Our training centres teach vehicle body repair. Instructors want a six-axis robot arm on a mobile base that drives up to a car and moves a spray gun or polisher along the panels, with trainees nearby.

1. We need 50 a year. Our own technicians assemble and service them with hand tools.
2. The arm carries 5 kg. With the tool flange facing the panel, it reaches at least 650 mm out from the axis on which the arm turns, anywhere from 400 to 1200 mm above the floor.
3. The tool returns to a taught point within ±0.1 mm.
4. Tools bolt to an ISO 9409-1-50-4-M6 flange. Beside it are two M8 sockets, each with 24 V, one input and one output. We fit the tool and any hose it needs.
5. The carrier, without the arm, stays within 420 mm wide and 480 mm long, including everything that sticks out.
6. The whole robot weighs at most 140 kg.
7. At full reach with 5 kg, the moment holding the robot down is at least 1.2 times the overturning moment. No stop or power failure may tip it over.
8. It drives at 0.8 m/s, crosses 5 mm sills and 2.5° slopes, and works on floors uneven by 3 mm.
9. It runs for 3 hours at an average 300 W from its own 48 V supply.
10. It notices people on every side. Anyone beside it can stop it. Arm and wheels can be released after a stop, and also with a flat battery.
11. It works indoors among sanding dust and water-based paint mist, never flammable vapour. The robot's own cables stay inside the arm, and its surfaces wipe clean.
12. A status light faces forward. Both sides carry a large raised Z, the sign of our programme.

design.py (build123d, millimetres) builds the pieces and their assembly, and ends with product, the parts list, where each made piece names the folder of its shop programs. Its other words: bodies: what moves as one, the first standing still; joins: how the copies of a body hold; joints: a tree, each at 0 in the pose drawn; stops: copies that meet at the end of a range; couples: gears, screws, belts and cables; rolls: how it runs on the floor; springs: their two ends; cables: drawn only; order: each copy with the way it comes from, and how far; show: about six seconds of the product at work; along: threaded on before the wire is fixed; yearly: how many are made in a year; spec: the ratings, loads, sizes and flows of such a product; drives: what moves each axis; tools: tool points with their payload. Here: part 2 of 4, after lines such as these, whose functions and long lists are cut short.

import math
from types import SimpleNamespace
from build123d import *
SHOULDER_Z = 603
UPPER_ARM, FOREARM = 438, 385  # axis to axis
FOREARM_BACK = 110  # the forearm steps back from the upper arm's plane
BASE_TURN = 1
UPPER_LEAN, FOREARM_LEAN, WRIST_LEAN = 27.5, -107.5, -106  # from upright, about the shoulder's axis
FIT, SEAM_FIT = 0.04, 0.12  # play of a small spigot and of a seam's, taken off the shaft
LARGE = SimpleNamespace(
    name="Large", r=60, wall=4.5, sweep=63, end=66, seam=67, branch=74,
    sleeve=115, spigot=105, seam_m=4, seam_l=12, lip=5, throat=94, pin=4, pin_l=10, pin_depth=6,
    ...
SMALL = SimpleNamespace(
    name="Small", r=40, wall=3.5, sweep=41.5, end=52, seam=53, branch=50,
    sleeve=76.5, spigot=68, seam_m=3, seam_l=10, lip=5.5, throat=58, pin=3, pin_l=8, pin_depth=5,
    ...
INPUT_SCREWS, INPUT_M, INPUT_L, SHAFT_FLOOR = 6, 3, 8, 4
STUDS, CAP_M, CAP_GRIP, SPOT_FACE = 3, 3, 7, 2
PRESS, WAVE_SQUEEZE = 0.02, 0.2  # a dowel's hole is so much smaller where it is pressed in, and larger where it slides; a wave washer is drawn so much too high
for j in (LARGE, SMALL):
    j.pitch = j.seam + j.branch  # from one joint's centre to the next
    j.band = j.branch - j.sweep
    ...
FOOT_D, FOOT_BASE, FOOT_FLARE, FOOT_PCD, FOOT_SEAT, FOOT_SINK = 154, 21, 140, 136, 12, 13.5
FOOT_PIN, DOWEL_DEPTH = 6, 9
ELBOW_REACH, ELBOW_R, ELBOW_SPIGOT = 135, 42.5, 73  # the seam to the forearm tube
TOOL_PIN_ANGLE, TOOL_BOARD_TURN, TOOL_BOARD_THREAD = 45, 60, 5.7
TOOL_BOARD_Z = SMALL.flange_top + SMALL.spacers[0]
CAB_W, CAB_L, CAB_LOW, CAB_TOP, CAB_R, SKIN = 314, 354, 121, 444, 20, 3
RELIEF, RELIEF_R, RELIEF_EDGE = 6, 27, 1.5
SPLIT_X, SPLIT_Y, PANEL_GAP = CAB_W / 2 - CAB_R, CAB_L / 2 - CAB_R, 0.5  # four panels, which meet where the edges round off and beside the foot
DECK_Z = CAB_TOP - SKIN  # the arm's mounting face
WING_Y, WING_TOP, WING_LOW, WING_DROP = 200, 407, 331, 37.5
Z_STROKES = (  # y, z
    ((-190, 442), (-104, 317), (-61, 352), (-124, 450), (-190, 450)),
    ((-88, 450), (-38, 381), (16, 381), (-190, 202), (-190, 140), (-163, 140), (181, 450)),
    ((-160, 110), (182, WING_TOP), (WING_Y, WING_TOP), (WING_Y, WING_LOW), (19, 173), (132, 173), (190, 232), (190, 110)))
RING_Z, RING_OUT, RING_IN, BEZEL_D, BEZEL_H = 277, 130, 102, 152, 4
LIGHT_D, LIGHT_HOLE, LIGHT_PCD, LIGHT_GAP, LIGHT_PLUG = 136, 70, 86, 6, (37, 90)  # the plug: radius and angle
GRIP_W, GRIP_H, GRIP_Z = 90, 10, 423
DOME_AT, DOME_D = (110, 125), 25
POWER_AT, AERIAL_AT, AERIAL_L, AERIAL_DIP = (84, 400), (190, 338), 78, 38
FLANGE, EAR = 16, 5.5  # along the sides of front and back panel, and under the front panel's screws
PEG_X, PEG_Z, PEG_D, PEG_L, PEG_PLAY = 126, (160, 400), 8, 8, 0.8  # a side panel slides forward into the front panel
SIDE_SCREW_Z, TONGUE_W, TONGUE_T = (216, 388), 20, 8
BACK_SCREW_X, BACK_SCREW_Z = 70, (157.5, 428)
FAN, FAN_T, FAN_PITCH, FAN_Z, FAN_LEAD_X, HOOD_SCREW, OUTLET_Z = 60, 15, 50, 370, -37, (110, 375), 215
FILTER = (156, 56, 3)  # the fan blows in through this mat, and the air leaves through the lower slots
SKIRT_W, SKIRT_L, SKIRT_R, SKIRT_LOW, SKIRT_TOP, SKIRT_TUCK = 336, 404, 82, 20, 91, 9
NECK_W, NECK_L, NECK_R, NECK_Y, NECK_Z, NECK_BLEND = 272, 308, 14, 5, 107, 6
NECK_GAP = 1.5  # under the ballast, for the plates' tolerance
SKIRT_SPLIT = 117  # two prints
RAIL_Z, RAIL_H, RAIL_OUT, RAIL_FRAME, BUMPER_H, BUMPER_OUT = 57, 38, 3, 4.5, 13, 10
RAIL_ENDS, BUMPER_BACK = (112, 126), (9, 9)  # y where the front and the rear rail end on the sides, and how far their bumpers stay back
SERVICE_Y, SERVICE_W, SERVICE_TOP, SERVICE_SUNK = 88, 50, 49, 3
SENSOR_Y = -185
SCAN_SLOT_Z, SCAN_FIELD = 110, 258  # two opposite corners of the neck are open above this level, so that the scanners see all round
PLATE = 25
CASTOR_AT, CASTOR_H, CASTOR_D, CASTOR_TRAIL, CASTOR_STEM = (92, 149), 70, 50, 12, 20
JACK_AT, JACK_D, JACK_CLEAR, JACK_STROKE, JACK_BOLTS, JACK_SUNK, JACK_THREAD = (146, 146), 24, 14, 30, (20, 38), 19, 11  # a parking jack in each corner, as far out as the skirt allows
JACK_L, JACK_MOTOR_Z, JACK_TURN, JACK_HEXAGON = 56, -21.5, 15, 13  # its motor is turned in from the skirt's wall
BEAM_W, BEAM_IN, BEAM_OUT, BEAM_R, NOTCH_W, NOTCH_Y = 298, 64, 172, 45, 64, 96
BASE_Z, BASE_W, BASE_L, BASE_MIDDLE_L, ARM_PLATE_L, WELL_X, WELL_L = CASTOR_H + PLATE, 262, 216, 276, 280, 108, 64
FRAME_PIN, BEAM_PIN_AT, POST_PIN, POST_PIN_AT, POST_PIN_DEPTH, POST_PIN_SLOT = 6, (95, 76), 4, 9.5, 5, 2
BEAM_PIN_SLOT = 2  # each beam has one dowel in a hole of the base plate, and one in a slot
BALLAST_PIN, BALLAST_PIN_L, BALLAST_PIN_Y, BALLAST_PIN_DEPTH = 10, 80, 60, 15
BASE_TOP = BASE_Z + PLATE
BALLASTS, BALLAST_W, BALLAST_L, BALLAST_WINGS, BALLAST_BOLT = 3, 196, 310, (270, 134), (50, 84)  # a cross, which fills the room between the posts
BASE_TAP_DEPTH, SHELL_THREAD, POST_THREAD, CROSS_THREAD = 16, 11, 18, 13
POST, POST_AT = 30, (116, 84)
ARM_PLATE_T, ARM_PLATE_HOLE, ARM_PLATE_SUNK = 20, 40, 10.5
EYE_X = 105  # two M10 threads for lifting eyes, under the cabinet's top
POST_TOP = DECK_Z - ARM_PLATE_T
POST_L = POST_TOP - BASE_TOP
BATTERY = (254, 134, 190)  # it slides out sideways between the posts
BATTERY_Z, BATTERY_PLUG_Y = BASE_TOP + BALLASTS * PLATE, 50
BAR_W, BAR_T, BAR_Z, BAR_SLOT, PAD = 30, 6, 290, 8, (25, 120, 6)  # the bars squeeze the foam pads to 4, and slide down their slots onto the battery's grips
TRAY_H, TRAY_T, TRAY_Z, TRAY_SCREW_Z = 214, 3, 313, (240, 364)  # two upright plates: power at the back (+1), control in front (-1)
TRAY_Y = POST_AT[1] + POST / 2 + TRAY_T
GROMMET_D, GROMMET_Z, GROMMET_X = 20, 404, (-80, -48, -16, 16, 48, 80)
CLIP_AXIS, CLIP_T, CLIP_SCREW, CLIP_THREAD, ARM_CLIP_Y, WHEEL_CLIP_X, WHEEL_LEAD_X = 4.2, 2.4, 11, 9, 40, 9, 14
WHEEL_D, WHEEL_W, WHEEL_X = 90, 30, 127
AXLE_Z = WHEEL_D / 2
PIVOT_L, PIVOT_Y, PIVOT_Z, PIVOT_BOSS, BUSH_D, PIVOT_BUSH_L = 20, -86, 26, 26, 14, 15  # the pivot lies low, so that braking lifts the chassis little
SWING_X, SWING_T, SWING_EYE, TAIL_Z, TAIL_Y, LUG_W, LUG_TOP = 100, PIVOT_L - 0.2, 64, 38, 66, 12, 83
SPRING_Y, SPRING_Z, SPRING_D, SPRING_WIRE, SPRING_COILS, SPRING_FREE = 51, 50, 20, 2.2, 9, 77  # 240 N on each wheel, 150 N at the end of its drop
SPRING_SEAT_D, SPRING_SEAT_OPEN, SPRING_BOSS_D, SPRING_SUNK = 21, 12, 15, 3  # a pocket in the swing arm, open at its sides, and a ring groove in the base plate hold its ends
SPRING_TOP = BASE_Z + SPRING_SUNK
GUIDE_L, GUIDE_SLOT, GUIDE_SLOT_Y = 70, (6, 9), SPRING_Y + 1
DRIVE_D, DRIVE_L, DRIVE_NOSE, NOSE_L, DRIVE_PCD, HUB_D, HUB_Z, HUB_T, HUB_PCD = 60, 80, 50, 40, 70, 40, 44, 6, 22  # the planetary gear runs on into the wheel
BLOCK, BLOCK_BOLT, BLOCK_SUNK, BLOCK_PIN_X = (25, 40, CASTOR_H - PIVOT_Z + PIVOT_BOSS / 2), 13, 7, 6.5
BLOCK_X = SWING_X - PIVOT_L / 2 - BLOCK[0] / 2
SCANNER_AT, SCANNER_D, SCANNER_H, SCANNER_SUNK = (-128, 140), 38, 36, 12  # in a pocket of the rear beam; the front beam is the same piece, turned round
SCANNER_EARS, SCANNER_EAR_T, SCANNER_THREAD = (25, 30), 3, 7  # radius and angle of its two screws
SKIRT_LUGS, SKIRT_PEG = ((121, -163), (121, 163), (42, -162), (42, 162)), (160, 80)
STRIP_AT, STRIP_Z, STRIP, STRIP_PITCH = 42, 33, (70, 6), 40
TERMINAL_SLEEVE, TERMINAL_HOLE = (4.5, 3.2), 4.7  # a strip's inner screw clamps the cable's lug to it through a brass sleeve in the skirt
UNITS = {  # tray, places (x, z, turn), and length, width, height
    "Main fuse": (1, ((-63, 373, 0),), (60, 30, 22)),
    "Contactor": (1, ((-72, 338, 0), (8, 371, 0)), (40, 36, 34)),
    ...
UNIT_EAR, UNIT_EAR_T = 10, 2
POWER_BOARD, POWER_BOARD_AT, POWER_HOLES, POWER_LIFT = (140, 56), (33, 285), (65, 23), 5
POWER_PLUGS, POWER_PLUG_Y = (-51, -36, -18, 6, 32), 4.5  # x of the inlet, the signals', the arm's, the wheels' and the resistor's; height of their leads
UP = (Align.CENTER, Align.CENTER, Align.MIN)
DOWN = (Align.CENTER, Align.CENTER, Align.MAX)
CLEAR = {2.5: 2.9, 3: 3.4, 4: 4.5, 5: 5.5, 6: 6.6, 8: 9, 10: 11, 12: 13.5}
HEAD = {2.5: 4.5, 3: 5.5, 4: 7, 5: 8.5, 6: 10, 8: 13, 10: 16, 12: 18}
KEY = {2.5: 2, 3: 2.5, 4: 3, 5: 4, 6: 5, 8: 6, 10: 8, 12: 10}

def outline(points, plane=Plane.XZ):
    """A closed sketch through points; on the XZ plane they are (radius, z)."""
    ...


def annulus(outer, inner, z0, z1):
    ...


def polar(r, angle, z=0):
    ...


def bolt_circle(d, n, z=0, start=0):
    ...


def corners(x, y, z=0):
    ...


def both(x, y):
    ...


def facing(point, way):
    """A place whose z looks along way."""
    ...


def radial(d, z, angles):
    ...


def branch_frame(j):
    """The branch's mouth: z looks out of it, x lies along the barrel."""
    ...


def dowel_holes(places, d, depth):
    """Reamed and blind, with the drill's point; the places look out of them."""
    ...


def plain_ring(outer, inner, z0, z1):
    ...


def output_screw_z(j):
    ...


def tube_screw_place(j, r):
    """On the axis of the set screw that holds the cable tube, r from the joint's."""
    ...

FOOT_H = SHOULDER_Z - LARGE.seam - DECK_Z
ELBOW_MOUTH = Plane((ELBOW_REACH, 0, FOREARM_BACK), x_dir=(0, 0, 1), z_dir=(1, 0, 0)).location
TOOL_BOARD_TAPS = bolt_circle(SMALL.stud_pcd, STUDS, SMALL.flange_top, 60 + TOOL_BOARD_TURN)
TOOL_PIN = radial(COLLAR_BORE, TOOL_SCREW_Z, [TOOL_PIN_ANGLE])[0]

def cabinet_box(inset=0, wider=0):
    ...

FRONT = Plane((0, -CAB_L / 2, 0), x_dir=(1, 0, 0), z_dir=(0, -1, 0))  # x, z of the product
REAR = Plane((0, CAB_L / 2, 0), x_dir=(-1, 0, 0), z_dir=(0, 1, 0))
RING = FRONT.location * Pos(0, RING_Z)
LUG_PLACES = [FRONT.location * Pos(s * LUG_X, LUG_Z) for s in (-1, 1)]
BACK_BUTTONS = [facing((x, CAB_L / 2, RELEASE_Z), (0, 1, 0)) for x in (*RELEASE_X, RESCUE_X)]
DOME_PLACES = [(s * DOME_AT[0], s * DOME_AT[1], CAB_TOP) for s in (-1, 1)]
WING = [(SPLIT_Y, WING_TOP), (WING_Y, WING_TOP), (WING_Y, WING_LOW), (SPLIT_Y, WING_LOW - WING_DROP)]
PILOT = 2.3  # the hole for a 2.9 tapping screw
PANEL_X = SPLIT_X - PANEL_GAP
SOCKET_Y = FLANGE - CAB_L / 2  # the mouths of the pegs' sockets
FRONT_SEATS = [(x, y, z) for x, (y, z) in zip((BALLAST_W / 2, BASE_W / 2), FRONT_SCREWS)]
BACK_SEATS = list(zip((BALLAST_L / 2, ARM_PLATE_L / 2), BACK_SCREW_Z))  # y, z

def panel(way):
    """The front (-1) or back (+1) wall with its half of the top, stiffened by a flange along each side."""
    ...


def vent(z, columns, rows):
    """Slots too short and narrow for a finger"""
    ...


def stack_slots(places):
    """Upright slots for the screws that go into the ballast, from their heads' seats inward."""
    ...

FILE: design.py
def make_front_panel():
    (low_x, low_y, low_z), (top_x, top_y, _) = FRONT_SEATS
    with BuildPart() as front:
        add(panel(-1))
        with BuildSketch(Plane.XY.offset(CAB_TOP)):  # shallow tray
            with Locations((0, -CAB_L / 2 + 38)):
                RectangleRounded(50, 24, 4)
        extrude(amount=-1.2, mode=Mode.SUBTRACT)
        for s in (-1, 1):  # tongues, ears and sockets
            with Locations((s * (low_x + 6), low_y + 8, low_z)):
                Box(12, low_y + 8 + CAB_L / 2 - 1, 24, align=(Align.CENTER, Align.MAX, Align.CENTER))
            with Locations((s * (top_x + EAR / 2), top_y, DECK_Z)):
                Box(EAR, 30, ARM_PLATE_T - 2, align=DOWN)
            with Locations(*[facing((s * (x + EAR), y, z), (s, 0, 0)) for x, y, z in FRONT_SEATS]):
                Cylinder(5.5, 8, align=UP, mode=Mode.SUBTRACT)
                Hole(CLEAR[5] / 2 + 0.25, EAR)
            with Locations(*[facing((s * PEG_X, SOCKET_Y, z), (0, 1, 0)) for z in PEG_Z]):
                Cylinder(PEG_D + 1, FLANGE - 1, align=DOWN)
                Hole((PEG_D + PEG_PLAY) / 2, PEG_L + 1)
        add(stack_slots([((s * (low_x + EAR), low_y, low_z), (s, 0, 0)) for s in (-1, 1)]), mode=Mode.SUBTRACT)
        with BuildSketch(FRONT.offset(-1.5)):  # finger grip under the top edge
            with Locations((0, GRIP_Z)):
                SlotOverall(GRIP_W + 6, GRIP_H + 6)
        extrude(amount=-9)
        with BuildSketch(FRONT):
            with Locations((0, GRIP_Z)):
                SlotOverall(GRIP_W, GRIP_H)
        extrude(amount=-8, mode=Mode.SUBTRACT)
        with Locations(RING):
            Cone(BEZEL_D / 2, BEZEL_D / 2 - 8, BEZEL_H, align=UP)
            Cylinder(4.1, 20, mode=Mode.SUBTRACT)
        with BuildSketch(Plane(RING).offset(BEZEL_H)):  # the diffuser's groove, with four windows in its floor
            Circle(RING_OUT / 2 + 0.15)
            Circle(RING_IN / 2 - 0.15, mode=Mode.SUBTRACT)
        extrude(amount=-3, mode=Mode.SUBTRACT)
        with BuildSketch(Plane(RING).offset(BEZEL_H)):
            Circle(RING_OUT / 2 - 2)
            Circle(RING_IN / 2 + 2, mode=Mode.SUBTRACT)
            for angle in (45, 135):
                Rectangle(RING_OUT, 6, rotation=angle, mode=Mode.SUBTRACT)
        extrude(amount=-10, mode=Mode.SUBTRACT)
        with Locations(*[RING * Pos(p) for p in bolt_circle(LIGHT_PCD, 4, -SKIN - LIGHT_GAP, 45)]):
            Cylinder(4, LIGHT_GAP, align=UP)
            Cylinder(PILOT / 2, 10, align=UP, mode=Mode.SUBTRACT)
        with Locations(*[place * Pos(x, 0) for place in LUG_PLACES for x in (-4.5, 4.5)]):
            Hole(CLEAR[3] / 2, SKIN)
    return front.part


def make_back_panel():
    with BuildPart() as back:
        add(panel(1))
        for y, z in BACK_SEATS:
            with Locations(*[REAR.location * Pos(p) for p in both(BACK_SCREW_X, z)]):
                with Locations((0, 0, -SKIN)):
                    Cylinder(8.5, CAB_L / 2 - y - SKIN, align=DOWN)
                CounterBoreHole(CLEAR[5] / 2 + 0.25, 5.5, CAB_L / 2 - y - EAR, 40)
        add(stack_slots([((x, y, BACK_SCREW_Z[0]), (0, 1, 0)) for x, y in both(BACK_SCREW_X, BALLAST_L / 2 + EAR)]), mode=Mode.SUBTRACT)
        with Locations(*BACK_BUTTONS):
            Hole(8.2, SKIN)
        with Locations(REAR.location * Pos(0, FAN_Z)):
            with GridLocations(FAN_PITCH, FAN_PITCH, 2, 2):
                Hole(CLEAR[4] / 2, SKIN)
            with Locations((-FAN_LEAD_X, 0)):
                Hole(4, SKIN)
        with Locations(*[REAR.location * Pos(s * HOOD_SCREW[0], HOOD_SCREW[1]) for s in (-1, 1)]):
            Hole(CLEAR[3] / 2, SKIN)
        for slots in (vent(OUTLET_Z, 5, 7), vent(FAN_Z, 2, 6)):
            extrude(slots, -SKIN, mode=Mode.SUBTRACT)
    return back.part


def peg():
    with BuildPart() as pin:
        Cylinder(PEG_D / 2, PEG_L, align=UP)
        chamfer(pin.edges().sort_by(Axis.Z)[-1], 1)
    return pin.part


def relief(stroke):
    """One raised stroke of the side, with rounded edges."""
    root = SPLIT_X - 10
    with BuildPart() as raised:
        prism = extrude(outline(stroke, Plane.YZ.offset(root)), CAB_W / 2, dir=(1, 0, 0))
        add(cabinet_box(wider=RELIEF), mode=Mode.INTERSECT)
        rim = [e for e in raised.edges() if e.center().X > SPLIT_X - 1 and abs(e.tangent_at(0.5).X) < 0.999]
        fillet([e for e in rim if prism.shell().distance_to(e.center()) < 0.01], RELIEF_EDGE)
        split(bisect_by=Plane.YZ.offset(SPLIT_X))
    return raised.part


def side_panel(right):
    with BuildPart() as fin:
        if right:  # the long stroke runs on past the back
            extrude(outline(WING, Plane.YZ.offset(SPLIT_X)), CAB_R + RELIEF, dir=(1, 0, 0))
            extrude(outline(Z_STROKES[2], Plane.YZ.offset(SPLIT_X)), CAB_R + RELIEF, dir=(1, 0, 0), mode=Mode.INTERSECT)
        else:  # a pad carries the aerial
            with Locations(facing((SPLIT_X, *AERIAL_AT), (1, 0, 0))):
                Cylinder(9, CAB_R + RELIEF, align=UP)
        fillet([e for e in fin.edges().group_by(Axis.X)[-1] if e.center().Y > SPLIT_Y + 0.1], RELIEF_EDGE)
        extrude(outline(WING, Plane.YZ.offset(SPLIT_X)), CAB_R, dir=(1, 0, 0))
    with BuildPart() as side:
        add(cabinet_box())
        split(bisect_by=Plane.YZ.offset(SPLIT_X))
        add([relief(stroke) if right else mirror(relief(stroke), Plane.XZ, mode=Mode.PRIVATE) for stroke in Z_STROKES])  # so that the Z reads rightly from either side
        add(fin.part)
        add(cabinet_box(SKIN), mode=Mode.SUBTRACT)
        for x, y, levels, thick in ((PEG_X, SOCKET_Y + 1, PEG_Z, TONGUE_T + 2), (POST_AT[0], TRAY_Y, SIDE_SCREW_Z, TONGUE_T)):
            with Locations(*[(CAB_W / 2 - 2, y, z) for z in levels]):
                Box(CAB_W / 2 - x + 6, thick, TONGUE_W, align=(Align.MAX, Align.MIN, Align.CENTER))
        add([facing((PEG_X, SOCKET_Y + 1, z), (0, -1, 0)) * peg() for z in PEG_Z])
        with Locations(*[facing((POST_AT[0], TRAY_Y, z), (0, 1, 0)) for z in SIDE_SCREW_Z]):
            Hole(CLEAR[5] / 2 + 0.25, TONGUE_T)
        with Locations(facing((CAB_W / 2 + RELIEF, *AERIAL_AT), (1, 0, 0))):
            Hole(3.15, RELIEF + SKIN)
            with Locations((0, 0, -RELIEF - 1)):
                Cylinder(7.5, CAB_R, align=DOWN, mode=Mode.SUBTRACT)
        with Locations(facing((SPLIT_X + 8, AERIAL_AT[0], AERIAL_AT[1]), (0, 1, 0))):  # the aerial lead's way
            Cylinder(4, 25, align=DOWN, mode=Mode.SUBTRACT)
        if right:
            with Locations(facing((CAB_W / 2 + RELIEF, *POWER_AT), (1, 0, 0))):
                Hole(8.2, 12)
    return side.part


def make_right_panel():
    return side_panel(True)


def make_left_panel():
    with BuildPart() as side:
        add(mirror(side_panel(False), Plane.YZ, mode=Mode.PRIVATE))
    return side.part


def make_rear_cover():
    """The hood over the fan, between the two fins."""
    back = CAB_L / 2
    drop = WING_LOW - (WING_Y - back) * WING_DROP / (WING_Y - SPLIT_Y)
    with BuildPart() as hood:
        extrude(outline([(back, WING_TOP), (WING_Y, WING_TOP), (WING_Y, WING_LOW), (back, drop)], Plane.YZ), PANEL_X, both=True)
        extrude(outline([(back, WING_TOP - SKIN), (WING_Y - SKIN, WING_TOP - SKIN), (WING_Y - SKIN, WING_LOW + 1.4), (back, drop + 4)], Plane.YZ), PANEL_X - SKIN, both=True, mode=Mode.SUBTRACT)
        with Locations(*[REAR.location * Pos(s * HOOD_SCREW[0], HOOD_SCREW[1]) for s in (-1, 1)]):
            Cylinder(4.5, WING_Y - back - 1, align=UP)
            Cylinder(PILOT / 2, 12, align=UP, mode=Mode.SUBTRACT)
        extrude(vent(FAN_Z, 5, 7), WING_Y - back, mode=Mode.SUBTRACT)
    return hood.part


def make_filter_mat():
    """It sticks to the inside of the rear cover, over the slots."""
    with BuildPart() as mat:
        Box(*FILTER, align=DOWN)
    return mat.part


def make_front_lug():
    with BuildPart() as lug:
        Box(19, 17, 4, align=UP)
        Box(17, 10, 10, align=UP)
        fillet(lug.edges().filter_by(Axis.Z) + lug.edges().group_by(Axis.Z)[-1], 1.5)
        with GridLocations(9, 0, 2, 1):
            Cylinder(PILOT / 2, 8, align=UP, mode=Mode.SUBTRACT)
    return lug.part


def make_diffuser():
    return plain_ring(RING_OUT, RING_IN, 0, 3)


def make_light_board():
    with BuildPart() as board:
        Cylinder(LIGHT_D / 2, 1.6, align=UP)
        Hole(LIGHT_HOLE / 2)
        with Locations(*bolt_circle(LIGHT_PCD, 4, 0, 45)):
            Hole(1.6)
    return board.part


# ---------------------------------------------------------------- chassis covers
def skirt_plan(z, grow=0):
    with BuildSketch(Plane.XY.offset(z)) as plan:
        RectangleRounded(SKIRT_W + 2 * grow, SKIRT_L + 2 * grow, SKIRT_R + grow)
    return plan.sketch


def neck_plan(z, grow=0):
    with BuildSketch(Plane.XY.offset(z)) as plan:
        with Locations((0, NECK_Y)):
            RectangleRounded(NECK_W + 2 * grow, NECK_L + 2 * grow, NECK_R + grow)
    return plan.sketch


def skirt_body(inset):
    with BuildPart() as body:
        extrude(skirt_plan(SKIRT_LOW + inset, -inset), SKIRT_TOP - SKIRT_LOW - 2 * inset)
        fillet(body.edges().group_by(Axis.Z)[0], SKIRT_TUCK - inset)
        loft([skirt_plan(SKIRT_TOP - inset, -inset), neck_plan(NECK_Z - inset, -inset)], ruled=True)
        extrude(neck_plan(NECK_Z - inset, -inset), BASE_TOP - NECK_GAP - NECK_Z + 2 * inset)
        if not inset:
            fillet(body.edges().filter_by_position(Axis.Z, NECK_Z - 0.1, NECK_Z + 0.1), NECK_BLEND)
    return body.part


def wrap(rear, out, height, back, r):
    """A strip round one end of the skirt, out from its wall; it ends back from the rail's end, with corners of radius r."""
    way, end = (1, RAIL_ENDS[1]) if rear else (-1, RAIL_ENDS[0])
    with BuildPart() as strip:
        extrude(skirt_plan(RAIL_Z - height / 2, out), height)
        fillet(strip.edges().filter_by(Plane.XY), min(out - 0.3, 2.5))
        with BuildSketch(Plane.YZ):
            with Locations((end + way * (back + 200), RAIL_Z)):
                RectangleRounded(400, height + 0.2, r)
        extrude(amount=SKIRT_W, both=True, mode=Mode.INTERSECT)
    return strip.part


BEAM_PLACES = [Location((0, 0, CASTOR_H), (0, 0, turn)) for turn in (180, 0)]
SCANNER_SEAT = Location((*SCANNER_AT, PLATE), (0, 0, -45))  # on a beam; x looks toward the middle of the chassis
SCANNER_PLACES = [beam * SCANNER_SEAT for beam in BEAM_PLACES]
SCANNER_SCREWS = [polar(SCANNER_EARS[0], s * SCANNER_EARS[1]) for s in (-1, 1)]


def scanner_opening(way):
    """Over the rear (+1) or the front beam (-1): the hole in the deck, and the slot that runs along both walls of the neck as far as the scanner's field crosses them."""
    x, y = SCANNER_AT
    run = 1 / math.tan(math.radians((270 - SCAN_FIELD) / 2))
    with BuildPart() as opening:
        with Locations((x, y, PLATE)):
            Cylinder(SCANNER_D / 2 + 1, 2 * SCANNER_H)
        with Locations((x + run * (NECK_L / 2 + way * NECK_Y - y), y - run * (NECK_W / 2 + x), SCAN_SLOT_Z - CASTOR_H)):
            Box(SKIRT_W, SKIRT_W, SCANNER_H, align=(Align.MAX, Align.MIN, Align.MIN))
    return opening.part


def skirt(rear):
    joint = [facing((x, SKIRT_SPLIT, z), (0, -1, 0)) for x, z in both(*SKIRT_PEG)]
    with BuildPart() as inner:  # tongues under the castor beams, and bosses where the rear skirt's pegs hold the front skirt
        with BuildSketch(Plane.XY.offset(CASTOR_H)):
            for x, y in [p for lug in SKIRT_LUGS for p in both(*lug)]:
                with Locations(Location((x, y, 0), math.copysign(90, y)) * Pos(-7, 0)):
                    Rectangle(60, TONGUE_W, align=(Align.MIN, Align.CENTER))
                with Locations((x, y)):
                    Circle(CLEAR[5] / 2 + 0.25, mode=Mode.SUBTRACT)
        extrude(amount=-TONGUE_T)
        with Locations(*joint):
            Cylinder(PEG_D, 3 * PEG_L)
        add(skirt_body(1), mode=Mode.INTERSECT)
    with BuildPart() as cover:
        add(skirt_body(0))
        add(wrap(rear, RAIL_OUT / 2, RAIL_H, 0, 9))  # the rail stands in a low frame
        add(wrap(rear, RAIL_OUT, RAIL_H - 2 * RAIL_FRAME, RAIL_FRAME, 9 - RAIL_FRAME))
        add(skirt_body(SKIN), mode=Mode.SUBTRACT)
        extrude(skirt_plan(SKIRT_LOW, 2 - SKIRT_TUCK), 2 * SKIN, mode=Mode.SUBTRACT)
        add([beam * scanner_opening(way) for beam, way in zip(BEAM_PLACES, (-1, 1))], mode=Mode.SUBTRACT)
        add(inner.part)
        split(bisect_by=Plane.XZ.offset((0 if rear else PANEL_GAP) - SKIRT_SPLIT), keep=Keep.BOTTOM if rear else Keep.TOP)
        with Locations(facing((0, SKIRT_L / 2 * (1 if rear else -1), RAIL_Z), (0, 1, 0))):  # the bumper's lead
            Cylinder(3, 12, mode=Mode.SUBTRACT)
        if rear:
            add([place * peg() for place in joint])
            for x in STRIP_SCREWS:
                with Locations(facing((x, SKIRT_L / 2, STRIP_Z), (0, 1, 0))):
                    Hole((TERMINAL_HOLE if x in TERMINALS else CLEAR[3]) / 2, 5)
        else:
            with Locations(*joint):
                Cylinder((PEG_D + PEG_PLAY) / 2, PEG_L + 1, align=UP, mode=Mode.SUBTRACT)
            with Locations((SKIRT_W / 2 - 2.5, SERVICE_Y, SKIRT_LOW + 2)):
                Box(4, SERVICE_W + 4, SERVICE_TOP - SKIRT_LOW + 1, align=(Align.MAX, Align.CENTER, Align.MIN))
            with BuildSketch(Plane.YZ.offset(SKIRT_W / 2 - SERVICE_SUNK)):
                with Locations((SERVICE_Y, SERVICE_TOP - 25)):
                    RectangleRounded(SERVICE_W, 50, 3)
            extrude(amount=10, mode=Mode.SUBTRACT)
            with Locations(facing(SWITCH_AT, (1, 0, 0))):
                Cylinder(8, 30, mode=Mode.SUBTRACT)
            with Locations(SENSOR):
                Cylinder(4.1, 16, mode=Mode.SUBTRACT)
    return cover.part


STRIP_SCREWS = [s * STRIP_AT + x for s in (-1, 1) for x in (-STRIP_PITCH / 2, STRIP_PITCH / 2)]
TERMINALS = STRIP_SCREWS[1:3]
SWITCH_AT = (SKIRT_W / 2 - SERVICE_SUNK + 1, SERVICE_Y - 13, 35)
DECK_SLOPE = (NECK_Z - SKIRT_TOP) / ((SKIRT_L - NECK_L) / 2 + NECK_Y)
SENSOR = facing((0, SENSOR_Y, SKIRT_TOP + DECK_SLOPE * (SKIRT_L / 2 + SENSOR_Y)), (0, -DECK_SLOPE, 1))


def make_front_skirt():
    return skirt(False)


def make_rear_skirt():
    return skirt(True)


def bumper(rear):
    with BuildPart() as strip:
        add(wrap(rear, BUMPER_OUT, BUMPER_H, BUMPER_BACK[rear], 3))
        extrude(skirt_plan(0, RAIL_OUT), SKIRT_TOP, mode=Mode.SUBTRACT)
    return strip.part


def make_service_panel():
    with BuildPart() as plate:
        with BuildSketch():
            with Locations((0, (SERVICE_TOP + SKIRT_LOW + 2) / 2)):
                RectangleRounded(SERVICE_W - 1, SERVICE_TOP - SKIRT_LOW - 3, 3)
            with Locations((SWITCH_AT[1] - SERVICE_Y, SWITCH_AT[2])):
                Circle(4.1, mode=Mode.SUBTRACT)
        extrude(amount=1)
    return plate.part


def make_charging_strip():
    with BuildPart() as strip:
        Box(STRIP[0], STRIP[1], STRIP[1], align=UP)
        with GridLocations(STRIP_PITCH, 0, 2, 1):
            Hole(1.5, STRIP[1])
    return strip.part


# ---------------------------------------------------------------- frame and running gear
def cable_notches():
    with BuildSketch() as notches:
        with Locations((0, NOTCH_Y + 50), (0, -NOTCH_Y - 50)):
            RectangleRounded(NOTCH_W, 100, 6)
    return notches.sketch


# holes of the plates; both beams have them all
BLOCK_BOLTS = [p for s in (-1, 1) for p in both(BLOCK_X, PIVOT_Y + s * BLOCK_BOLT)]
BLOCK_PINS = [p for s in (-1, 1) for p in both(BLOCK_X + s * BLOCK_PIN_X, PIVOT_Y)]
JACK_HOLES = [p for x, y, _ in (polar(along, 90 - JACK_TURN) for along in JACK_BOLTS) for p in both(JACK_AT[0] - x, JACK_AT[1] - y)]
SCANNER_TAPS = [SCANNER_SEAT * Pos(p) for p in SCANNER_SCREWS]
BEAM_TAPS = {12: both(*CASTOR_AT), 10: both(*BALLAST_BOLT), 6: [(x, -y) for x, y in BLOCK_BOLTS], 5: [p for x, y in SKIRT_LUGS if y > 0 for p in both(x, y)]}
BEAM_TAP_DEPTH = {5: 14, 6: 14, 10: PLATE, 12: PLATE}
BEAM_PINS = [(x, y, PLATE) for x, y in both(*BEAM_PIN_AT)] + [(x, -y, 0) for x, y in BLOCK_PINS]
POST_PINS = [(x + math.copysign(POST_PIN_AT, y), y + math.copysign(POST_PIN_AT, y)) for x, y, _ in corners(*POST_AT)]
TOP_PINS = POST_PINS[::3]  # only two opposite posts place the arm plate: one in a slot, one in a hole
BALLAST_PINS = [(0, s * BALLAST_PIN_Y) for s in (-1, 1)]
BASE_TAPS = both(SWING_X, SPRING_Y)
BEAM_PIN_SLOTS, BEAM_PIN_HOLES = corners(*BEAM_PIN_AT)[::2], corners(*BEAM_PIN_AT)[1::2]
PIN_SEAT = 8  # a frame dowel goes so deep into the piece that it is pressed in


def panel_taps(level, z):
    """The screws of front and back panel in the edges of the ballast (0) or the arm plate (1), whose underside lies at z."""
    (x, y, height), (back, back_z) = FRONT_SEATS[level], BACK_SEATS[level]
    return [place for s in (-1, 1) for place in (facing((s * x, y, height - z), (s, 0, 0)), facing((s * BACK_SCREW_X, back, back_z - z), (0, 1, 0)))]


BALLAST_TAPS, ARM_PLATE_TAPS = panel_taps(0, BASE_TOP + PLATE), panel_taps(1, POST_TOP)
CLIP_TAPS = [facing((x, y, PLATE / 2), (0, 1, 0)) for x, y in both(WHEEL_CLIP_X + CLIP_SCREW, NOTCH_Y)]  # in the ballast's rear notch
POST_TAPS = [facing((0, POST / 2, z - BASE_TOP), (0, 1, 0)) for z in SIDE_SCREW_Z + TRAY_SCREW_Z]
BAR_TAP = facing((POST / 2, 0, BAR_Z - BASE_TOP), (1, 0, 0))


def make_castor_beam():
    with BuildPart() as beam:
        with BuildSketch() as plan:
            with Locations((0, (BEAM_IN + BEAM_OUT) / 2)):
                Rectangle(BEAM_W, BEAM_OUT - BEAM_IN)
            fillet(plan.vertices().group_by(Axis.Y)[-1], BEAM_R)
            add(cable_notches(), mode=Mode.SUBTRACT)
        extrude(amount=PLATE)
        for m, places in BEAM_TAPS.items():
            with Locations(*places):
                Cylinder(m / 2, BEAM_TAP_DEPTH[m], align=UP, mode=Mode.SUBTRACT)
        with Locations(*both(*POST_AT)):
            Hole(CLEAR[10] / 2, PLATE)
        with Locations(*[(x, y, PLATE) for x, y in JACK_HOLES]):
            CounterBoreHole(CLEAR[6] / 2, HEAD[6] / 2 + 0.5, JACK_SUNK)
        with Locations(SCANNER_SEAT):
            Hole(SCANNER_D / 2 + 0.25, SCANNER_SUNK + 0.5)
        with Locations(*SCANNER_TAPS):
            Hole(1.5, SCANNER_THREAD)
        add(dowel_holes([facing(p, (0, 0, 1 if p[2] else -1)) for p in BEAM_PINS], FRAME_PIN - PRESS, PIN_SEAT), mode=Mode.SUBTRACT)
    return beam.part


def make_base_plate():
    with BuildPart() as plate:
        with BuildSketch():
            RectangleRounded(BASE_W, BASE_L, 6)
            RectangleRounded(BALLAST_W, BASE_MIDDLE_L, 6)
            add(cable_notches(), mode=Mode.SUBTRACT)
            with Locations(*both(WELL_X + 25, 0)):  # room for the wheels to rise
                RectangleRounded(50, WELL_L, 6, mode=Mode.SUBTRACT)
        extrude(amount=PLATE)
        with Locations(*corners(*BALLAST_BOLT), *corners(*POST_AT)):
            Hole(CLEAR[10] / 2, PLATE)
        with Locations(*BASE_TAPS):
            Cylinder(3, BASE_TAP_DEPTH, align=UP, mode=Mode.SUBTRACT)
        with BuildSketch(), Locations(*BASE_TAPS):
            Circle(SPRING_SEAT_D / 2)
            Circle(SPRING_BOSS_D / 2, mode=Mode.SUBTRACT)
        extrude(amount=SPRING_SUNK, mode=Mode.SUBTRACT)
        with BuildSketch(), Locations(*BEAM_PIN_SLOTS):
            SlotCenterToCenter(BEAM_PIN_SLOT, FRAME_PIN + FIT)
        extrude(amount=DOWEL_DEPTH, mode=Mode.SUBTRACT)
        add(dowel_holes(below(BEAM_PIN_HOLES, 0), FRAME_PIN + PRESS, DOWEL_DEPTH), mode=Mode.SUBTRACT)
        add(dowel_holes([(x, y, PLATE) for x, y in POST_PINS], POST_PIN + PRESS, POST_PIN_DEPTH + 1), mode=Mode.SUBTRACT)
        add(dowel_holes([(x, y, PLATE) for x, y in BALLAST_PINS], BALLAST_PIN - PRESS, BALLAST_PIN_DEPTH), mode=Mode.SUBTRACT)
    return plate.part


def make_ballast_plate():
    with BuildPart() as plate:
        with BuildSketch():
            RectangleRounded(BALLAST_W, BALLAST_L, 10)
            RectangleRounded(*BALLAST_WINGS, 10)
            add(cable_notches(), mode=Mode.SUBTRACT)
        extrude(amount=PLATE)
        with Locations(*corners(*BALLAST_BOLT)):
            Hole(CLEAR[10] / 2, PLATE)
        with Locations(*BALLAST_PINS):
            Hole(BALLAST_PIN / 2 + 0.1, PLATE)
        with Locations(*BALLAST_TAPS):
            Hole(2.5, SHELL_THREAD)
        with Locations(*CLIP_TAPS):
            Hole(2, CLIP_THREAD)
    return plate.part


def make_post():
    with BuildPart() as post:
        Box(POST, POST, POST_L, align=UP)
        with Locations((0, 0, 0), (0, 0, POST_L)):
            Hole(5, POST_THREAD)
        add(dowel_holes([facing((POST_PIN_AT, POST_PIN_AT, z), (0, 0, way)) for z, way in ((0, -1), (POST_L, 1))], POST_PIN - PRESS, POST_PIN_DEPTH), mode=Mode.SUBTRACT)
        with Locations(*POST_TAPS):
            Hole(2.5, CROSS_THREAD)
        with Locations(BAR_TAP):
            Hole(2.5, POST)
    return post.part

def make_arm_plate():
    with BuildPart() as plate:
        with BuildSketch():
            RectangleRounded(BASE_W, ARM_PLATE_L, 5)
            Circle(ARM_PLATE_HOLE / 2, mode=Mode.SUBTRACT)
            with Locations(*[(x, math.copysign(ARM_PLATE_L / 2, y)) for x, y, _ in DOME_PLACES]):  # room for the stop buttons
                SlotCenterToCenter(ARM_PLATE_L - 2 * DOME_AT[1], DOME_D, rotation=90, mode=Mode.SUBTRACT)
        extrude(amount=ARM_PLATE_T)
        with Locations(*corners(*POST_AT, ARM_PLATE_T)):
            CounterBoreHole(CLEAR[10] / 2, HEAD[10] / 2 + 0.5, ARM_PLATE_SUNK)
        with Locations(*bolt_circle(FOOT_PCD, 4, ARM_PLATE_T, 45)):
            Hole(4)
        with Locations(*bolt_circle(FOOT_PCD, 2, ARM_PLATE_T)):
            Hole(FOOT_PIN / 2 - 0.01, DOWEL_DEPTH)
        with BuildSketch(), Locations(TOP_PINS[0]):
            SlotCenterToCenter(POST_PIN_SLOT, POST_PIN + FIT)
        extrude(amount=POST_PIN_DEPTH + 1, mode=Mode.SUBTRACT)
        add(dowel_holes(below(TOP_PINS[1:], 0), POST_PIN + PRESS, POST_PIN_DEPTH + 1), mode=Mode.SUBTRACT)
        with Locations(*both(EYE_X, 0)):
            Hole(5, ARM_PLATE_T)
        with Locations(*ARM_PLATE_TAPS):
            Hole(2.5, SHELL_THREAD)
        with Locations((CLIP_SCREW, ARM_CLIP_Y)):
            Hole(2, CLIP_THREAD)
    return plate.part


BOARD_TAPS = [(POWER_BOARD_AT[0] + x, POWER_BOARD_AT[1] + z) for x, z, _ in corners(*POWER_HOLES)]


def unit_taps(side):
    """x and z of the screws of the units on one tray."""
    ears = [(x, z, polar(s * (size[0] + UNIT_EAR) / 2, turn)) for tray_side, places, size in UNITS.values() if tray_side == side for x, z, turn in places for s in (-1, 1)]
    return [(x + dx, z + dz) for x, z, (dx, dz, _) in ears]


def tray_taps(side):
    return [(x, z - TRAY_Z) for x, z in unit_taps(side) + BOARD_TAPS * (side > 0)]


def grommet_x(side):
    """The first two lead to the battery."""
    return GROMMET_X if side > 0 else GROMMET_X[2:]


def tray(side):
    with BuildPart() as sheet:
        with BuildSketch():
            RectangleRounded(BASE_W, TRAY_H, 3)
            with Locations(*[p for z in TRAY_SCREW_Z + SIDE_SCREW_Z * (side > 0) for p in both(POST_AT[0], z - TRAY_Z)]):
                Circle(3, mode=Mode.SUBTRACT)
            with Locations(*[(x, GROMMET_Z - TRAY_Z) for x in grommet_x(side)]):
                Circle(GROMMET_D / 2, mode=Mode.SUBTRACT)
        extrude(amount=TRAY_T)
        with Locations(*tray_taps(side)):
            Hole(1.5, TRAY_T)
    return sheet.part


def make_power_tray():
    return tray(1)


def make_control_tray():
    return tray(-1)


BAR_L = 2 * POST_AT[1] + POST


def make_battery_bar():
    with BuildPart() as bar:
        with BuildSketch():
            RectangleRounded(BAR_W, BAR_L, 2)
            with GridLocations(0, 2 * POST_AT[1], 1, 2):
                SlotCenterToCenter(BAR_SLOT, 6, mode=Mode.SUBTRACT)
        extrude(amount=BAR_T)
    return bar.part


SWING_PIVOT = (PIVOT_Y, PIVOT_Z - AXLE_Z)


def make_swing_arm():
    """In its own plane: x runs back from the axle, y up."""
    half, low, seat = SWING_EYE / 2, TAIL_Z - AXLE_Z, SPRING_Z - AXLE_Z
    with BuildPart() as arm:
        with BuildSketch():
            RectangleRounded(SWING_EYE, SWING_EYE, 6)
            SlotCenterPoint((PIVOT_Y / 2, SWING_PIVOT[1] / 2), SWING_PIVOT, PIVOT_BOSS)
            with Locations((half - 2, low)):
                Rectangle(TAIL_Y - half + 2, seat + SPRING_SUNK - low, align=Align.MIN)
            with Locations((half, 0)):
                Rectangle(LUG_W, LUG_TOP - AXLE_Z, align=(Align.MAX, Align.MIN))
        extrude(amount=SWING_T)
        bore = DRIVE_NOSE / 2
        revolve(outline([(0, 0), (bore + 0.5, 0), (bore, 0.5), (bore, SWING_T - 0.5), (bore + 0.5, SWING_T), (0, SWING_T)]), Axis.Z, mode=Mode.SUBTRACT)
        with Locations(SWING_PIVOT):
            Hole(BUSH_D / 2, SWING_T)
        with PolarLocations(DRIVE_PCD / 2, 4, 45):
            Hole(2, SWING_T)
        with Locations(facing((SPRING_Y, seat, SWING_T / 2), (0, 1, 0))):
            Cylinder(SPRING_SEAT_D / 2, SPRING_SUNK, align=UP, mode=Mode.SUBTRACT)
        with Locations((SPRING_Y, seat, 0)):
            Box(SPRING_SEAT_OPEN, SPRING_SUNK, SWING_T, align=(Align.CENTER, Align.MIN, Align.MIN), mode=Mode.SUBTRACT)
        with BuildSketch(Plane((GUIDE_SLOT_Y, seat, SWING_T / 2), x_dir=(1, 0, 0), z_dir=(0, 1, 0))):
            SlotCenterToCenter(*GUIDE_SLOT)
        extrude(amount=low - seat, mode=Mode.SUBTRACT)
    return arm.part


def make_pivot_block():
    with BuildPart() as block:
        Box(*BLOCK, align=DOWN)
        with Locations(*[facing((0, s * BLOCK_BOLT, -BLOCK[2]), (0, 0, -1)) for s in (-1, 1)]):
            CounterBoreHole(CLEAR[6] / 2, HEAD[6] / 2 + 0.5, BLOCK_SUNK)
        add(dowel_holes(both(BLOCK_PIN_X, 0), FRAME_PIN + PRESS, DOWEL_DEPTH), mode=Mode.SUBTRACT)
        with Locations(facing((0, 0, PIVOT_Z - CASTOR_H), (1, 0, 0))):
            Hole(5, BLOCK[0])
    return block.part


def make_wheel_spring():
    return plain_ring(SPRING_D, SPRING_D - 2 * SPRING_WIRE, 0, SPRING_TOP - SPRING_Z)


def make_power_board():
    with BuildPart() as board:
        Box(*POWER_BOARD, 1.6, align=UP)
        with Locations(*corners(*POWER_HOLES)):
            Hole(1.6)
        with Locations((POWER_PLUGS[2], 5.2 - POWER_BOARD[1] / 2)), GridLocations(7.7, 0, 2, 1):  # the pegs of the arm's socket
            Hole(1.5)
    return board.part


# ---------------------------------------------------------------- bought parts
def screw(standard, m, length):
    """ISO 4762 socket cap, ISO 10642 countersunk, ISO 7380 button, or a pan head tapping screw."""
    r, tip = m / 2, 0.1 * m
    if standard == "ISO4762":
        head, key = [(r, 0), (HEAD[m] / 2, 0), (HEAD[m] / 2, m)], KEY[m]
    elif standard == "ISO10642":
        head, key = [(r, -0.62 * m), (1.12 * m, 0)], 0.64 * m
    elif standard == "ISO7380":
        head, key = [(r, 0), (0.95 * m, 0), (0.95 * m, 0.12 * m), (0.45 * m, 0.55 * m)], 0.64 * m
    else:
        head, key = [(r, 0), (0.95 * m, 0), (0.95 * m, 0.45 * m), (0.6 * m, 0.82 * m)], 0.6 * m
    with BuildPart() as part:
        revolve(outline([(0, -length), (r - tip, -length), (r, tip - length), *head, (0, head[-1][1])]), Axis.Z)
        with BuildSketch(Plane.XY.offset(head[-1][1])):
            RegularPolygon(key / 2, 6, major_radius=False)
        extrude(amount=-0.42 * m, mode=Mode.SUBTRACT)
    return part.part


def shoulder_screw(d, length, m):
    """ISO 7379; the shoulder's end lies on z = 0."""
    head, high = 1.5 * d + (d < 10), 0.72 * d
    with BuildPart() as part:
        revolve(outline([(0, -1.6 * m), (m / 2, -1.6 * m), (m / 2, 0), (d / 2 - 0.015, 0), (d / 2 - 0.015, length), (head / 2, length), (head / 2, length + high), (0, length + high)]), Axis.Z)
        with BuildSketch(Plane.XY.offset(length + high)):
            RegularPolygon(d / 4, 6, major_radius=False)
        extrude(amount=-high / 2, mode=Mode.SUBTRACT)
    return part.part


def dowel(d, length):
    """ISO 2338, standing on z = 0."""
    with BuildPart() as pin:
        Cylinder(d / 2, length, align=UP)
        chamfer(pin.edges().filter_by(GeomType.CIRCLE), d / 10)
    return pin.part


def set_screw(m, length):
    """ISO 4026; its socket end lies on z = 0."""
    with BuildPart() as part:
        Cylinder(m / 2, length, align=DOWN)
        chamfer(part.edges().sort_by(Axis.Z)[0], 0.12 * m)
        with BuildSketch():
            RegularPolygon(m / 4, 6, major_radius=False)
        extrude(amount=-0.4 * length, mode=Mode.SUBTRACT)
    return part.part


def hexagon(flats, high, bore=0):
    """A nut or a bolt's head on z = 0; a negative height hangs under it."""
    with BuildPart() as nut:
        with BuildSketch():
            RegularPolygon(flats / 2, 6, major_radius=False)
            if bore:
                Circle(bore / 2, mode=Mode.SUBTRACT)
        extrude(amount=high)
    return nut.part


def make_grommet():
    """A flange on the tray's outer face, and a tapered lip that snaps out behind it."""
    r, bore = GROMMET_D / 2, 7.5
    with BuildPart() as ring:
        revolve(outline([(bore, 2), (r + 2.5, 2), (r + 2.5, 0), (r, 0), (r, -TRAY_T), (r + 0.8, -TRAY_T), (r - 0.8, -TRAY_T - 3), (bore, -TRAY_T - 3)]), Axis.Z)
    return ring.part


def make_cable_clip():
    """The cable runs along y; the clip lies on z = 0."""
    with BuildPart() as clip:
        with BuildSketch(Plane.XZ):
            Rectangle(CLIP_SCREW + 5, CLIP_T, align=Align.MIN)
            with Locations((0, CLIP_AXIS)):
                Circle(CLIP_AXIS)
                Circle(3, mode=Mode.SUBTRACT)
        extrude(amount=5, both=True)
        with Locations((CLIP_SCREW, 0)):
            Hole(2.15, CLIP_T)
    return clip.part


def make_battery_pad():
    with BuildPart() as pad:
        Box(*PAD, align=DOWN)
    return pad.part


def button(head, high, crown, barrel, length):
    """A panel switch: its head on z = 0, its threaded barrel below."""
    with BuildPart() as part:
        Cylinder(head / 2, high, align=UP)
        fillet(part.edges().sort_by(Axis.Z)[-1], crown)
        Cylinder(barrel / 2, length, align=DOWN)
    return part.part


def make_tool_socket():
    with BuildPart() as socket:
        revolve(outline([(0, -7), (4, -7), (4, 0), (5.5, 0), (5.5, 2), (4, 2), (4, 5), (2.9, 5), (2.9, 1), (0, 1)]), Axis.Z)
    return socket.part


def make_aerial():
    """Folded at its knuckle; the rod lies along x."""
    with BuildPart() as aerial:
        Cylinder(3, 14, align=DOWN)
        Cylinder(5, 8, align=UP)
        with Locations((0, 0, 12)):
            Sphere(7.5)
        with BuildSketch(Plane.XY.offset(10)):
            with Locations((AERIAL_L / 2, 0)):
                SlotCenterToCenter(AERIAL_L, 10)
            split(bisect_by=Plane.XZ)
        revolve(axis=Axis((0, 0, 10), (1, 0, 0)))
    return aerial.part


def make_range_sensor():
    with BuildPart() as sensor:
        Box(13, 19, 4, align=UP)
        chamfer(sensor.edges().group_by(Axis.Z)[-1], 1)
        Cylinder(3.8, 7, align=DOWN)
    return sensor.part


def make_fan():
    with BuildPart() as fan:
        with BuildSketch():
            RectangleRounded(FAN, FAN, 4)
            Circle(FAN / 2 - 1.5, mode=Mode.SUBTRACT)
            Circle(12)
            with PolarLocations(20, 7):
                Rectangle(20, 5, rotation=20)
            with GridLocations(FAN_PITCH, FAN_PITCH, 2, 2):
                Circle(2, mode=Mode.SUBTRACT)
        extrude(amount=FAN_T)
    return fan.part


def boxed_unit(name):
    length, width, height = UNITS[name][2]
    with BuildPart() as unit:
        Box(length, width, height, align=UP)
        chamfer(unit.edges().group_by(Axis.Z)[-1], 1.5)
        with Locations((0, 0, height)), GridLocations(6, 0, int(length / 8), 1):  # cooling ribs
            Box(2.5, width - 10, 3, mode=Mode.SUBTRACT)
        Box(length + 2 * UNIT_EAR, min(width, 30), UNIT_EAR_T, align=UP)
        with GridLocations(length + UNIT_EAR, 0, 2, 1):
            Hole(CLEAR[3] / 2, 5)
    return unit.part


def make_battery():
    with BuildPart() as pack:
        Box(*BATTERY, align=UP)
        fillet(pack.edges().filter_by(Axis.Z) + pack.edges().group_by(Axis.Z)[-1], 4)
        with Locations(*[(x, BATTERY_PLUG_Y, BATTERY[2]) for x in GROMMET_X[:2]]):  # plugs: the output, and the charge and remote inputs
            Box(26, 30, 28, align=(Align.CENTER, Align.MAX, Align.MIN))
        with Locations((0, 0, BAR_Z - BAR_W / 2 - BATTERY_Z)):  # a grip at each end; the bars lie over them and keep the pack down
            Box(BATTERY[0] + 24, 100, 12, align=DOWN)
    return pack.part


def make_scanner():
    """Its ears lie on z = 0; the beam leaves through the narrower ring under its lid."""
    r, window, top = SCANNER_D / 2, SCAN_SLOT_Z - BASE_Z, SCANNER_H - SCANNER_SUNK
    with BuildPart() as scanner:
        revolve(outline([(0, -SCANNER_SUNK), (r - 0.5, -SCANNER_SUNK), (r, 0.5 - SCANNER_SUNK), (r, window - 2), (r - 2, window), (r - 2, top - 1), (r - 3, top), (0, top)]), Axis.Z)
        with BuildSketch():
            for x, y, _ in SCANNER_SCREWS:
                SlotCenterPoint((x / 2, y / 2), (x, y), 8)
        extrude(amount=SCANNER_EAR_T)
        with Locations(*SCANNER_SCREWS):
            Hole(CLEAR[3] / 2, SCANNER_EAR_T)
    return scanner.part


def make_wheel_drive_case():
    with BuildPart() as case:
        with BuildSketch():
            RectangleRounded(DRIVE_D + 2, DRIVE_D + 2, 6)
            with PolarLocations(DRIVE_PCD / 2, 4, 45):
                Circle(CLEAR[4] / 2, mode=Mode.SUBTRACT)
        extrude(amount=-6)
        Cylinder(DRIVE_D / 2, DRIVE_L, align=DOWN)
        for z in (-46, -66):  # motor, brake and encoder
            revolve(annulus(DRIVE_D + 2, DRIVE_D - 1.5, z - 1, z), Axis.Z, mode=Mode.SUBTRACT)
        Cylinder((DRIVE_NOSE - FIT) / 2, NOSE_L, align=UP)  # the gear, with the output's bearings
        with Locations((0, 0, NOSE_L)):
            Cylinder(15.05, 22, align=DOWN, mode=Mode.SUBTRACT)
    return case.part


def make_wheel_drive_output():
    with BuildPart() as shaft:
        revolve(outline([(0, NOSE_L - 21.8), (15, NOSE_L - 21.8), (15, NOSE_L + 0.2), (HUB_D / 2, NOSE_L + 0.2), (HUB_D / 2, HUB_Z), (0, HUB_Z)]), Axis.Z)
        with Locations(*bolt_circle(HUB_PCD, 4, HUB_Z)):
            Hole(2.5, 12)
    return shaft.part


def make_drive_wheel():
    """A cup, so that the tyre runs over the gear's bearings."""
    r, cup, pilot, z0 = WHEEL_D / 2, DRIVE_NOSE / 2 + 3, HUB_D / 2 + 0.03, WHEEL_X - WHEEL_W / 2 - SWING_X + SWING_T / 2
    with BuildPart() as wheel:
        revolve(outline([(4, HUB_Z), (pilot, HUB_Z), (pilot, HUB_Z - 2), (cup, HUB_Z - 2), (cup, z0), (r - 3, z0), (r, z0 + 3), (r, z0 + WHEEL_W - 3), (r - 3, z0 + WHEEL_W),
                         (r - 15, z0 + WHEEL_W), (r - 18, HUB_Z + HUB_T), (4, HUB_Z + HUB_T)]), Axis.Z)
        with PolarLocations(HUB_PCD / 2, 4):
            Hole(CLEAR[5] / 2, 60)
    return wheel.part


ROD_D, ROD_TOP, ROD_HEAD, ROD_PAD, ROD_FLATS, JACK_H = 14, -3, 4, 4, 5, 46


def make_jack_case():
    """It hangs under z = 0; its motor lies along x."""
    with BuildPart() as case:
        with BuildSketch():
            SlotCenterPoint((JACK_BOLTS[1] / 2, 0), (0, 0), 22)
        extrude(amount=-12)
        r, bore = JACK_D / 2, ROD_D / 2 + 0.05
        revolve(outline([(0, -12), (r, -12), (r, 6 - JACK_H), (r - 3, -JACK_H), (0, -JACK_H)]), Axis.Z)
        with Locations(facing((0, 0, JACK_MOTOR_Z), (1, 0, 0))):
            Cylinder(r - 0.5, JACK_L, align=UP)
        floor = ROD_TOP - ROD_HEAD - JACK_STROKE
        revolve(outline([(0, ROD_TOP), (bore + 1.05, ROD_TOP), (bore + 1.05, floor), (bore, floor), (bore, -JACK_H), (0, -JACK_H)]), Axis.Z, mode=Mode.SUBTRACT)
        with Locations(*[(x, 0) for x in JACK_BOLTS]):
            Hole(3, JACK_THREAD)
    return case.part


def make_jack_rod():
    """The spindle stands on a swivel pad. When the jack is down, a flat spanner reaches its hexagon under the skirt's edge."""
    sole, r, shaft = JACK_CLEAR - CASTOR_H, JACK_D / 2, ROD_D / 2
    flats = sole + ROD_PAD + ROD_FLATS
    with BuildPart() as rod:
        revolve(outline([(0, ROD_TOP), (shaft + 1, ROD_TOP), (shaft + 1, ROD_TOP - ROD_HEAD), (shaft, ROD_TOP - ROD_HEAD), (shaft, flats), (0, flats)]), Axis.Z)
        add(Pos(0, 0, flats) * hexagon(JACK_HEXAGON, -ROD_FLATS))
        revolve(outline([(0, sole + ROD_PAD), (r, sole + ROD_PAD), (r, sole + 1), (r - 1, sole), (0, sole)]), Axis.Z)
    return rod.part


def make_castor_stem():
    with BuildPart() as stem:
        revolve(outline([(0, CASTOR_STEM), (5, CASTOR_STEM), (6, CASTOR_STEM - 1), (6, -5), (19, -5), (19, -9), (6, -9), (6, -16), (0, -16)]), Axis.Z)  # stud, upper race and king pin
        add(hexagon(24, -5))
    return stem.part


CASTOR_AXLE = Location((-CASTOR_TRAIL, 0, CASTOR_D / 2 - CASTOR_H), (90, 0, 0))


def make_castor_fork():
    with BuildPart() as fork:
        revolve(outline([(6.1, -9.1), (19, -9.1), (19, -19), (0, -19), (0, -16.2), (6.1, -16.2)]), Axis.Z)  # lower race
        extrude(outline([(16, -19), (-18, -19), (-21, -46), (-16, -54), (-7, -54), (16, -26)]), 4.8, both=True)
        with Locations(CASTOR_AXLE):
            Cylinder(4.1, 20, mode=Mode.SUBTRACT)
    return fork.part


def make_castor_wheel():
    """Twin wheels, one on each side of the fork."""
    with BuildPart() as wheel:
        with Locations(CASTOR_AXLE):
            Cylinder(CASTOR_D / 2, 40)
            Cylinder(CASTOR_D, 10, mode=Mode.SUBTRACT)
        fillet(wheel.edges().filter_by(GeomType.CIRCLE), 2.5)
        with Locations(CASTOR_AXLE):
            Cylinder(4, 10)
    return wheel.part


# ---------------------------------------------------------------- the pose
X, Y, Z = Vector(1, 0, 0), Vector(0, 1, 0), Vector(0, 0, 1)
ACROSS = X.rotate(Axis.Z, BASE_TURN)
UPPER_WAY, FOREARM_WAY, WRIST_WAY = (Z.rotate(Axis.X, lean).rotate(Axis.Z, BASE_TURN) for lean in (UPPER_LEAN, FOREARM_LEAN, WRIST_LEAN))
P1 = Z * SHOULDER_Z
P2 = P1 + ACROSS * LARGE.pitch
P3 = P2 + UPPER_WAY * UPPER_ARM
P4 = P3 - ACROSS * FOREARM_BACK + FOREARM_WAY * FOREARM
P5 = P4 + ACROSS * SMALL.pitch
P6 = P5 + WRIST_WAY * SMALL.pitch
AXES = []
for number, (j, at, way, branch, clock, holder, driven) in enumerate((  # centre, way of the output, of the branch, of the output's x; body of the housing, of the output
        (LARGE, P1, -Z, ACROSS, X, "shoulder", "chassis"),
        (LARGE, P2, -ACROSS, UPPER_WAY, -Z, "upper arm", "shoulder"),
        (LARGE, P3, -ACROSS, -UPPER_WAY, FOREARM_WAY, "upper arm", "forearm"),
        (SMALL, P4, ACROSS, -FOREARM_WAY, WRIST_WAY, "forearm", "wrist 1"),
        (SMALL, P5, WRIST_WAY, -ACROSS, ACROSS, "wrist 1", "wrist 2"),
        (SMALL, P6, ACROSS, -WRIST_WAY, WRIST_WAY, "wrist 2", "tool"))):
    AXES.append(SimpleNamespace(j=j, name=f"J{number + 1}", k=number % 3, at=at, way=way, holder=holder, driven=driven,
                                case=Plane(at, x_dir=branch, z_dir=way).location, out=Plane(at, x_dir=clock, z_dir=way).location))
J1, J2, J3, J4, J5, J6 = AXES
FLIP = Rot(180, 0, 0)
UPPER_PLACE, TUBE_PLACE = J2.case * branch_frame(LARGE), J3.out * ELBOW_MOUTH
# the mouths of the sleeves, from the foot outward; z looks out of each
LARGE_MOUTHS = [Pos(0, 0, DECK_Z + FOOT_H), *[a.case * branch_frame(LARGE) for a in AXES[:3]], J3.out * Pos(0, 0, LARGE.seam) * FLIP]
SMALL_MOUTHS = [a.case * branch_frame(SMALL) for a in AXES[3:]]
# each seam's dowel, in the order of the mouths; then the forearm tube's and the tool flange's. z looks out of its hole
LARGE_PINS = [mouth * radial(bore, -LARGE.band / 2, [0])[0] for mouth, bore in (*[(mouth, LARGE.spigot) for mouth in LARGE_MOUTHS], (TUBE_PLACE, ELBOW_SPIGOT))]
SMALL_PINS = [*[mouth * radial(SMALL.spigot, -SMALL.band / 2, [0])[0] for mouth in SMALL_MOUTHS], J6.out * TOOL_PIN]
TOOL_BOARD = J6.out * Pos(0, 0, TOOL_BOARD_Z) * Rot(0, 0, TOOL_BOARD_TURN)
SIDES = (-1, 1)
SWING_PLACES = [Plane((s * SWING_X - SWING_T / 2, 0, AXLE_Z), x_dir=Y, z_dir=X).location for s in SIDES]
DRIVE_PLACES = [Plane((s * (SWING_X - SWING_T / 2), 0, AXLE_Z), x_dir=Y, z_dir=X * s).location for s in SIDES]
CASTOR_PLACES = [Location(p, (0, 0, -90)) for p in corners(*CASTOR_AT, CASTOR_H)]
JACK_PLACES = [Location(p, (0, 0, -math.copysign(90 + math.copysign(JACK_TURN, p[0]), p[1]))) for p in corners(*JACK_AT, CASTOR_H)]
POST_PLACES = [Location(p, (0, 0, 180 * (p[1] < 0))) for p in corners(*POST_AT, BASE_TOP)]
AERIAL_PLACES = [Plane((s * (CAB_W / 2 + RELIEF), *AERIAL_AT), x_dir=(-Y).rotate(Axis.X, AERIAL_DIP), z_dir=X * s).location for s in SIDES]
POWER_PLACE, SWITCH_PLACE = facing((CAB_W / 2 + RELIEF, *POWER_AT), X), facing(SWITCH_AT, X)
BAR_PLACES = [Plane((s * (POST_AT[0] + POST / 2), 0, BAR_Z), x_dir=Z, z_dir=X * s).location for s in SIDES]
WHEEL_CLIP_Z = BASE_TOP + 1.5 * PLATE
CLIP_PLACES = [*[Plane((s * WHEEL_CLIP_X, NOTCH_Y, WHEEL_CLIP_Z), x_dir=X * s, z_dir=Y).location for s in SIDES], Pos(0, ARM_CLIP_Y, POST_TOP) * FLIP]

# The screws of joints, seams, frame and running gear go in with medium threadlocker; the gears' faces also get retaining compound.
SCREWS = {  # standard, thread, length
    "Beam bolt": ("ISO4762", 10, 120), "Lower post bolt": ("ISO4762", 10, 65), "Upper post bolt": ("ISO4762", 10, 25),
    "Block screw": ("ISO4762", 6, 60), "Jack screw": ("ISO4762", 6, 16), "Drive screw": ("ISO4762", 4, 16), "Wheel screw": ("ISO4762", 5, 16), "Bar screw": ("ISO4762", 5, 16),
    "Tray screw": ("ISO4762", 5, 12), "Unit screw": ("ISO4762", 3, 5), "Power board screw": ("ISO4762", 3, 10), "Scanner screw": ("ISO4762", 3, 8),
    "Clip screw": ("ISO4762", 4, 8), "Skirt screw": ("ISO4762", 5, 16), "Strip screw": ("ISO4762", 3, 8),
    "Front screw": ("ISO4762", 5, 12), "Side screw": ("ISO4762", 5, 20), "Back screw": ("ISO4762", 5, 12),
    "Cover screw": ("TAPPING", 2.9, 9.5), "Fan screw": ("ISO7380", 4, 12), "Foot bolt": ("ISO4762", 8, 25),
    "Tool board screw": ("ISO4762", SMALL.stud_m, 12), "Short cap screw": ("ISO4762", CAP_M, LARGE.lugs[0][1]), "Long cap screw": ("ISO4762", CAP_M, LARGE.lugs[-1][1])}
DOWELS = {"Foot dowel": (FOOT_PIN, 16), "Frame dowel": (FRAME_PIN, 16), "Post dowel": (POST_PIN, 2 * POST_PIN_DEPTH), "Ballast pin": (BALLAST_PIN, BALLAST_PIN_L),
          "Large seam dowel": (LARGE.pin, LARGE.pin_l), "Small seam dowel": (SMALL.pin, SMALL.pin_l)}
for j in (LARGE, SMALL):
    SCREWS |= {f"{j.name} gear screw": ("ISO4762", j.gear_m, j.gear_l), f"{j.name} output screw": ("ISO4762", j.gear_m, j.out_l),
               f"{j.name} input screw": ("ISO4762", INPUT_M, INPUT_L), f"{j.name} brake screw": ("ISO4762", j.stud_m, j.brake_l),
               f"{j.name} board screw": ("ISO4762", j.stud_m, j.stud_l), f"{j.name} seam screw": ("ISO10642", j.seam_m, j.seam_l)}


def put(part, places):
    return [(place if isinstance(place, Location) else Pos(place)) * part for place in places]


def screws(name, places):
    return put(screw(*SCREWS[name]), places)


def dowels(name, places):
    return put(dowel(*DOWELS[name]), places)


def in_case(j, places=((0, 0, 0),), flip=Location()):
    """The same places in the three housings of one size."""
    return [a.case * Pos(p) * flip for a in AXES if a.j is j for p in places]


def on_output(j, places=((0, 0, 0),)):
    return [a.out * Pos(p) for a in AXES if a.j is j for p in places]


def joint_screws(j, kind):
    return screws(f"{j.name} {kind} screw", {
        "gear": in_case(j, bolt_circle(j.gear_pcd, j.gear_n, j.seat + j.gear_t, 180 / j.gear_n)),
        "output": on_output(j, bolt_circle(j.out_pcd, j.gear_n, output_screw_z(j))),
        "input": in_case(j, bolt_circle(j.in_pcd, INPUT_SCREWS, j.rotor_z), FLIP),
        "brake": in_case(j, bolt_circle(j.stud_pcd, STUDS, j.brake_end), FLIP),
        "board": in_case(j, bolt_circle(j.stud_pcd, STUDS, j.driver_z - j.board_t, 60), FLIP)}[kind])


def spacers(j, level):
    """Under the encoder board (0), and under the drive board (1). The tool board stands on those of the first kind."""
    part = plain_ring(2 * j.stud_m, j.stud_m + 0.2, 0, j.spacers[level])
    places = in_case(j, bolt_circle(j.stud_pcd, STUDS, (j.reader_z, j.driver_z)[level], 60))
    return put(part, places + [J6.out * Pos(p) for p in TOOL_BOARD_TAPS] * (j is SMALL and level == 0))


def encoder_ring(j, outer, inner):
    return plain_ring(outer, inner, j.shaft_end, j.shaft_end + j.ring_h)


def ring_screw_place(j):
    """The motor ring's set screw bears on a flat of the rotor shaft."""
    return radial(j.flats + 2 * j.ring_screw[1], j.shaft_end + j.ring_h / 2, [180])[0]


def motor_ring(j):
    with BuildPart() as ring:
        add(encoder_ring(j, j.rotor_ring, j.ring_bore))
        with Locations(ring_screw_place(j)):
            Hole(j.ring_screw[0] / 2, j.ring_screw[1])
    return ring.part


def ring_screws(j):
    return put(set_screw(*j.ring_screw), [place * ring_screw_place(j) for place in in_case(j)])


def tube_screws(j):
    return put(set_screw(*j.tube_screw), [place * tube_screw_place(j, j.tube / 2 + j.tube_screw[1]) for place in on_output(j)])
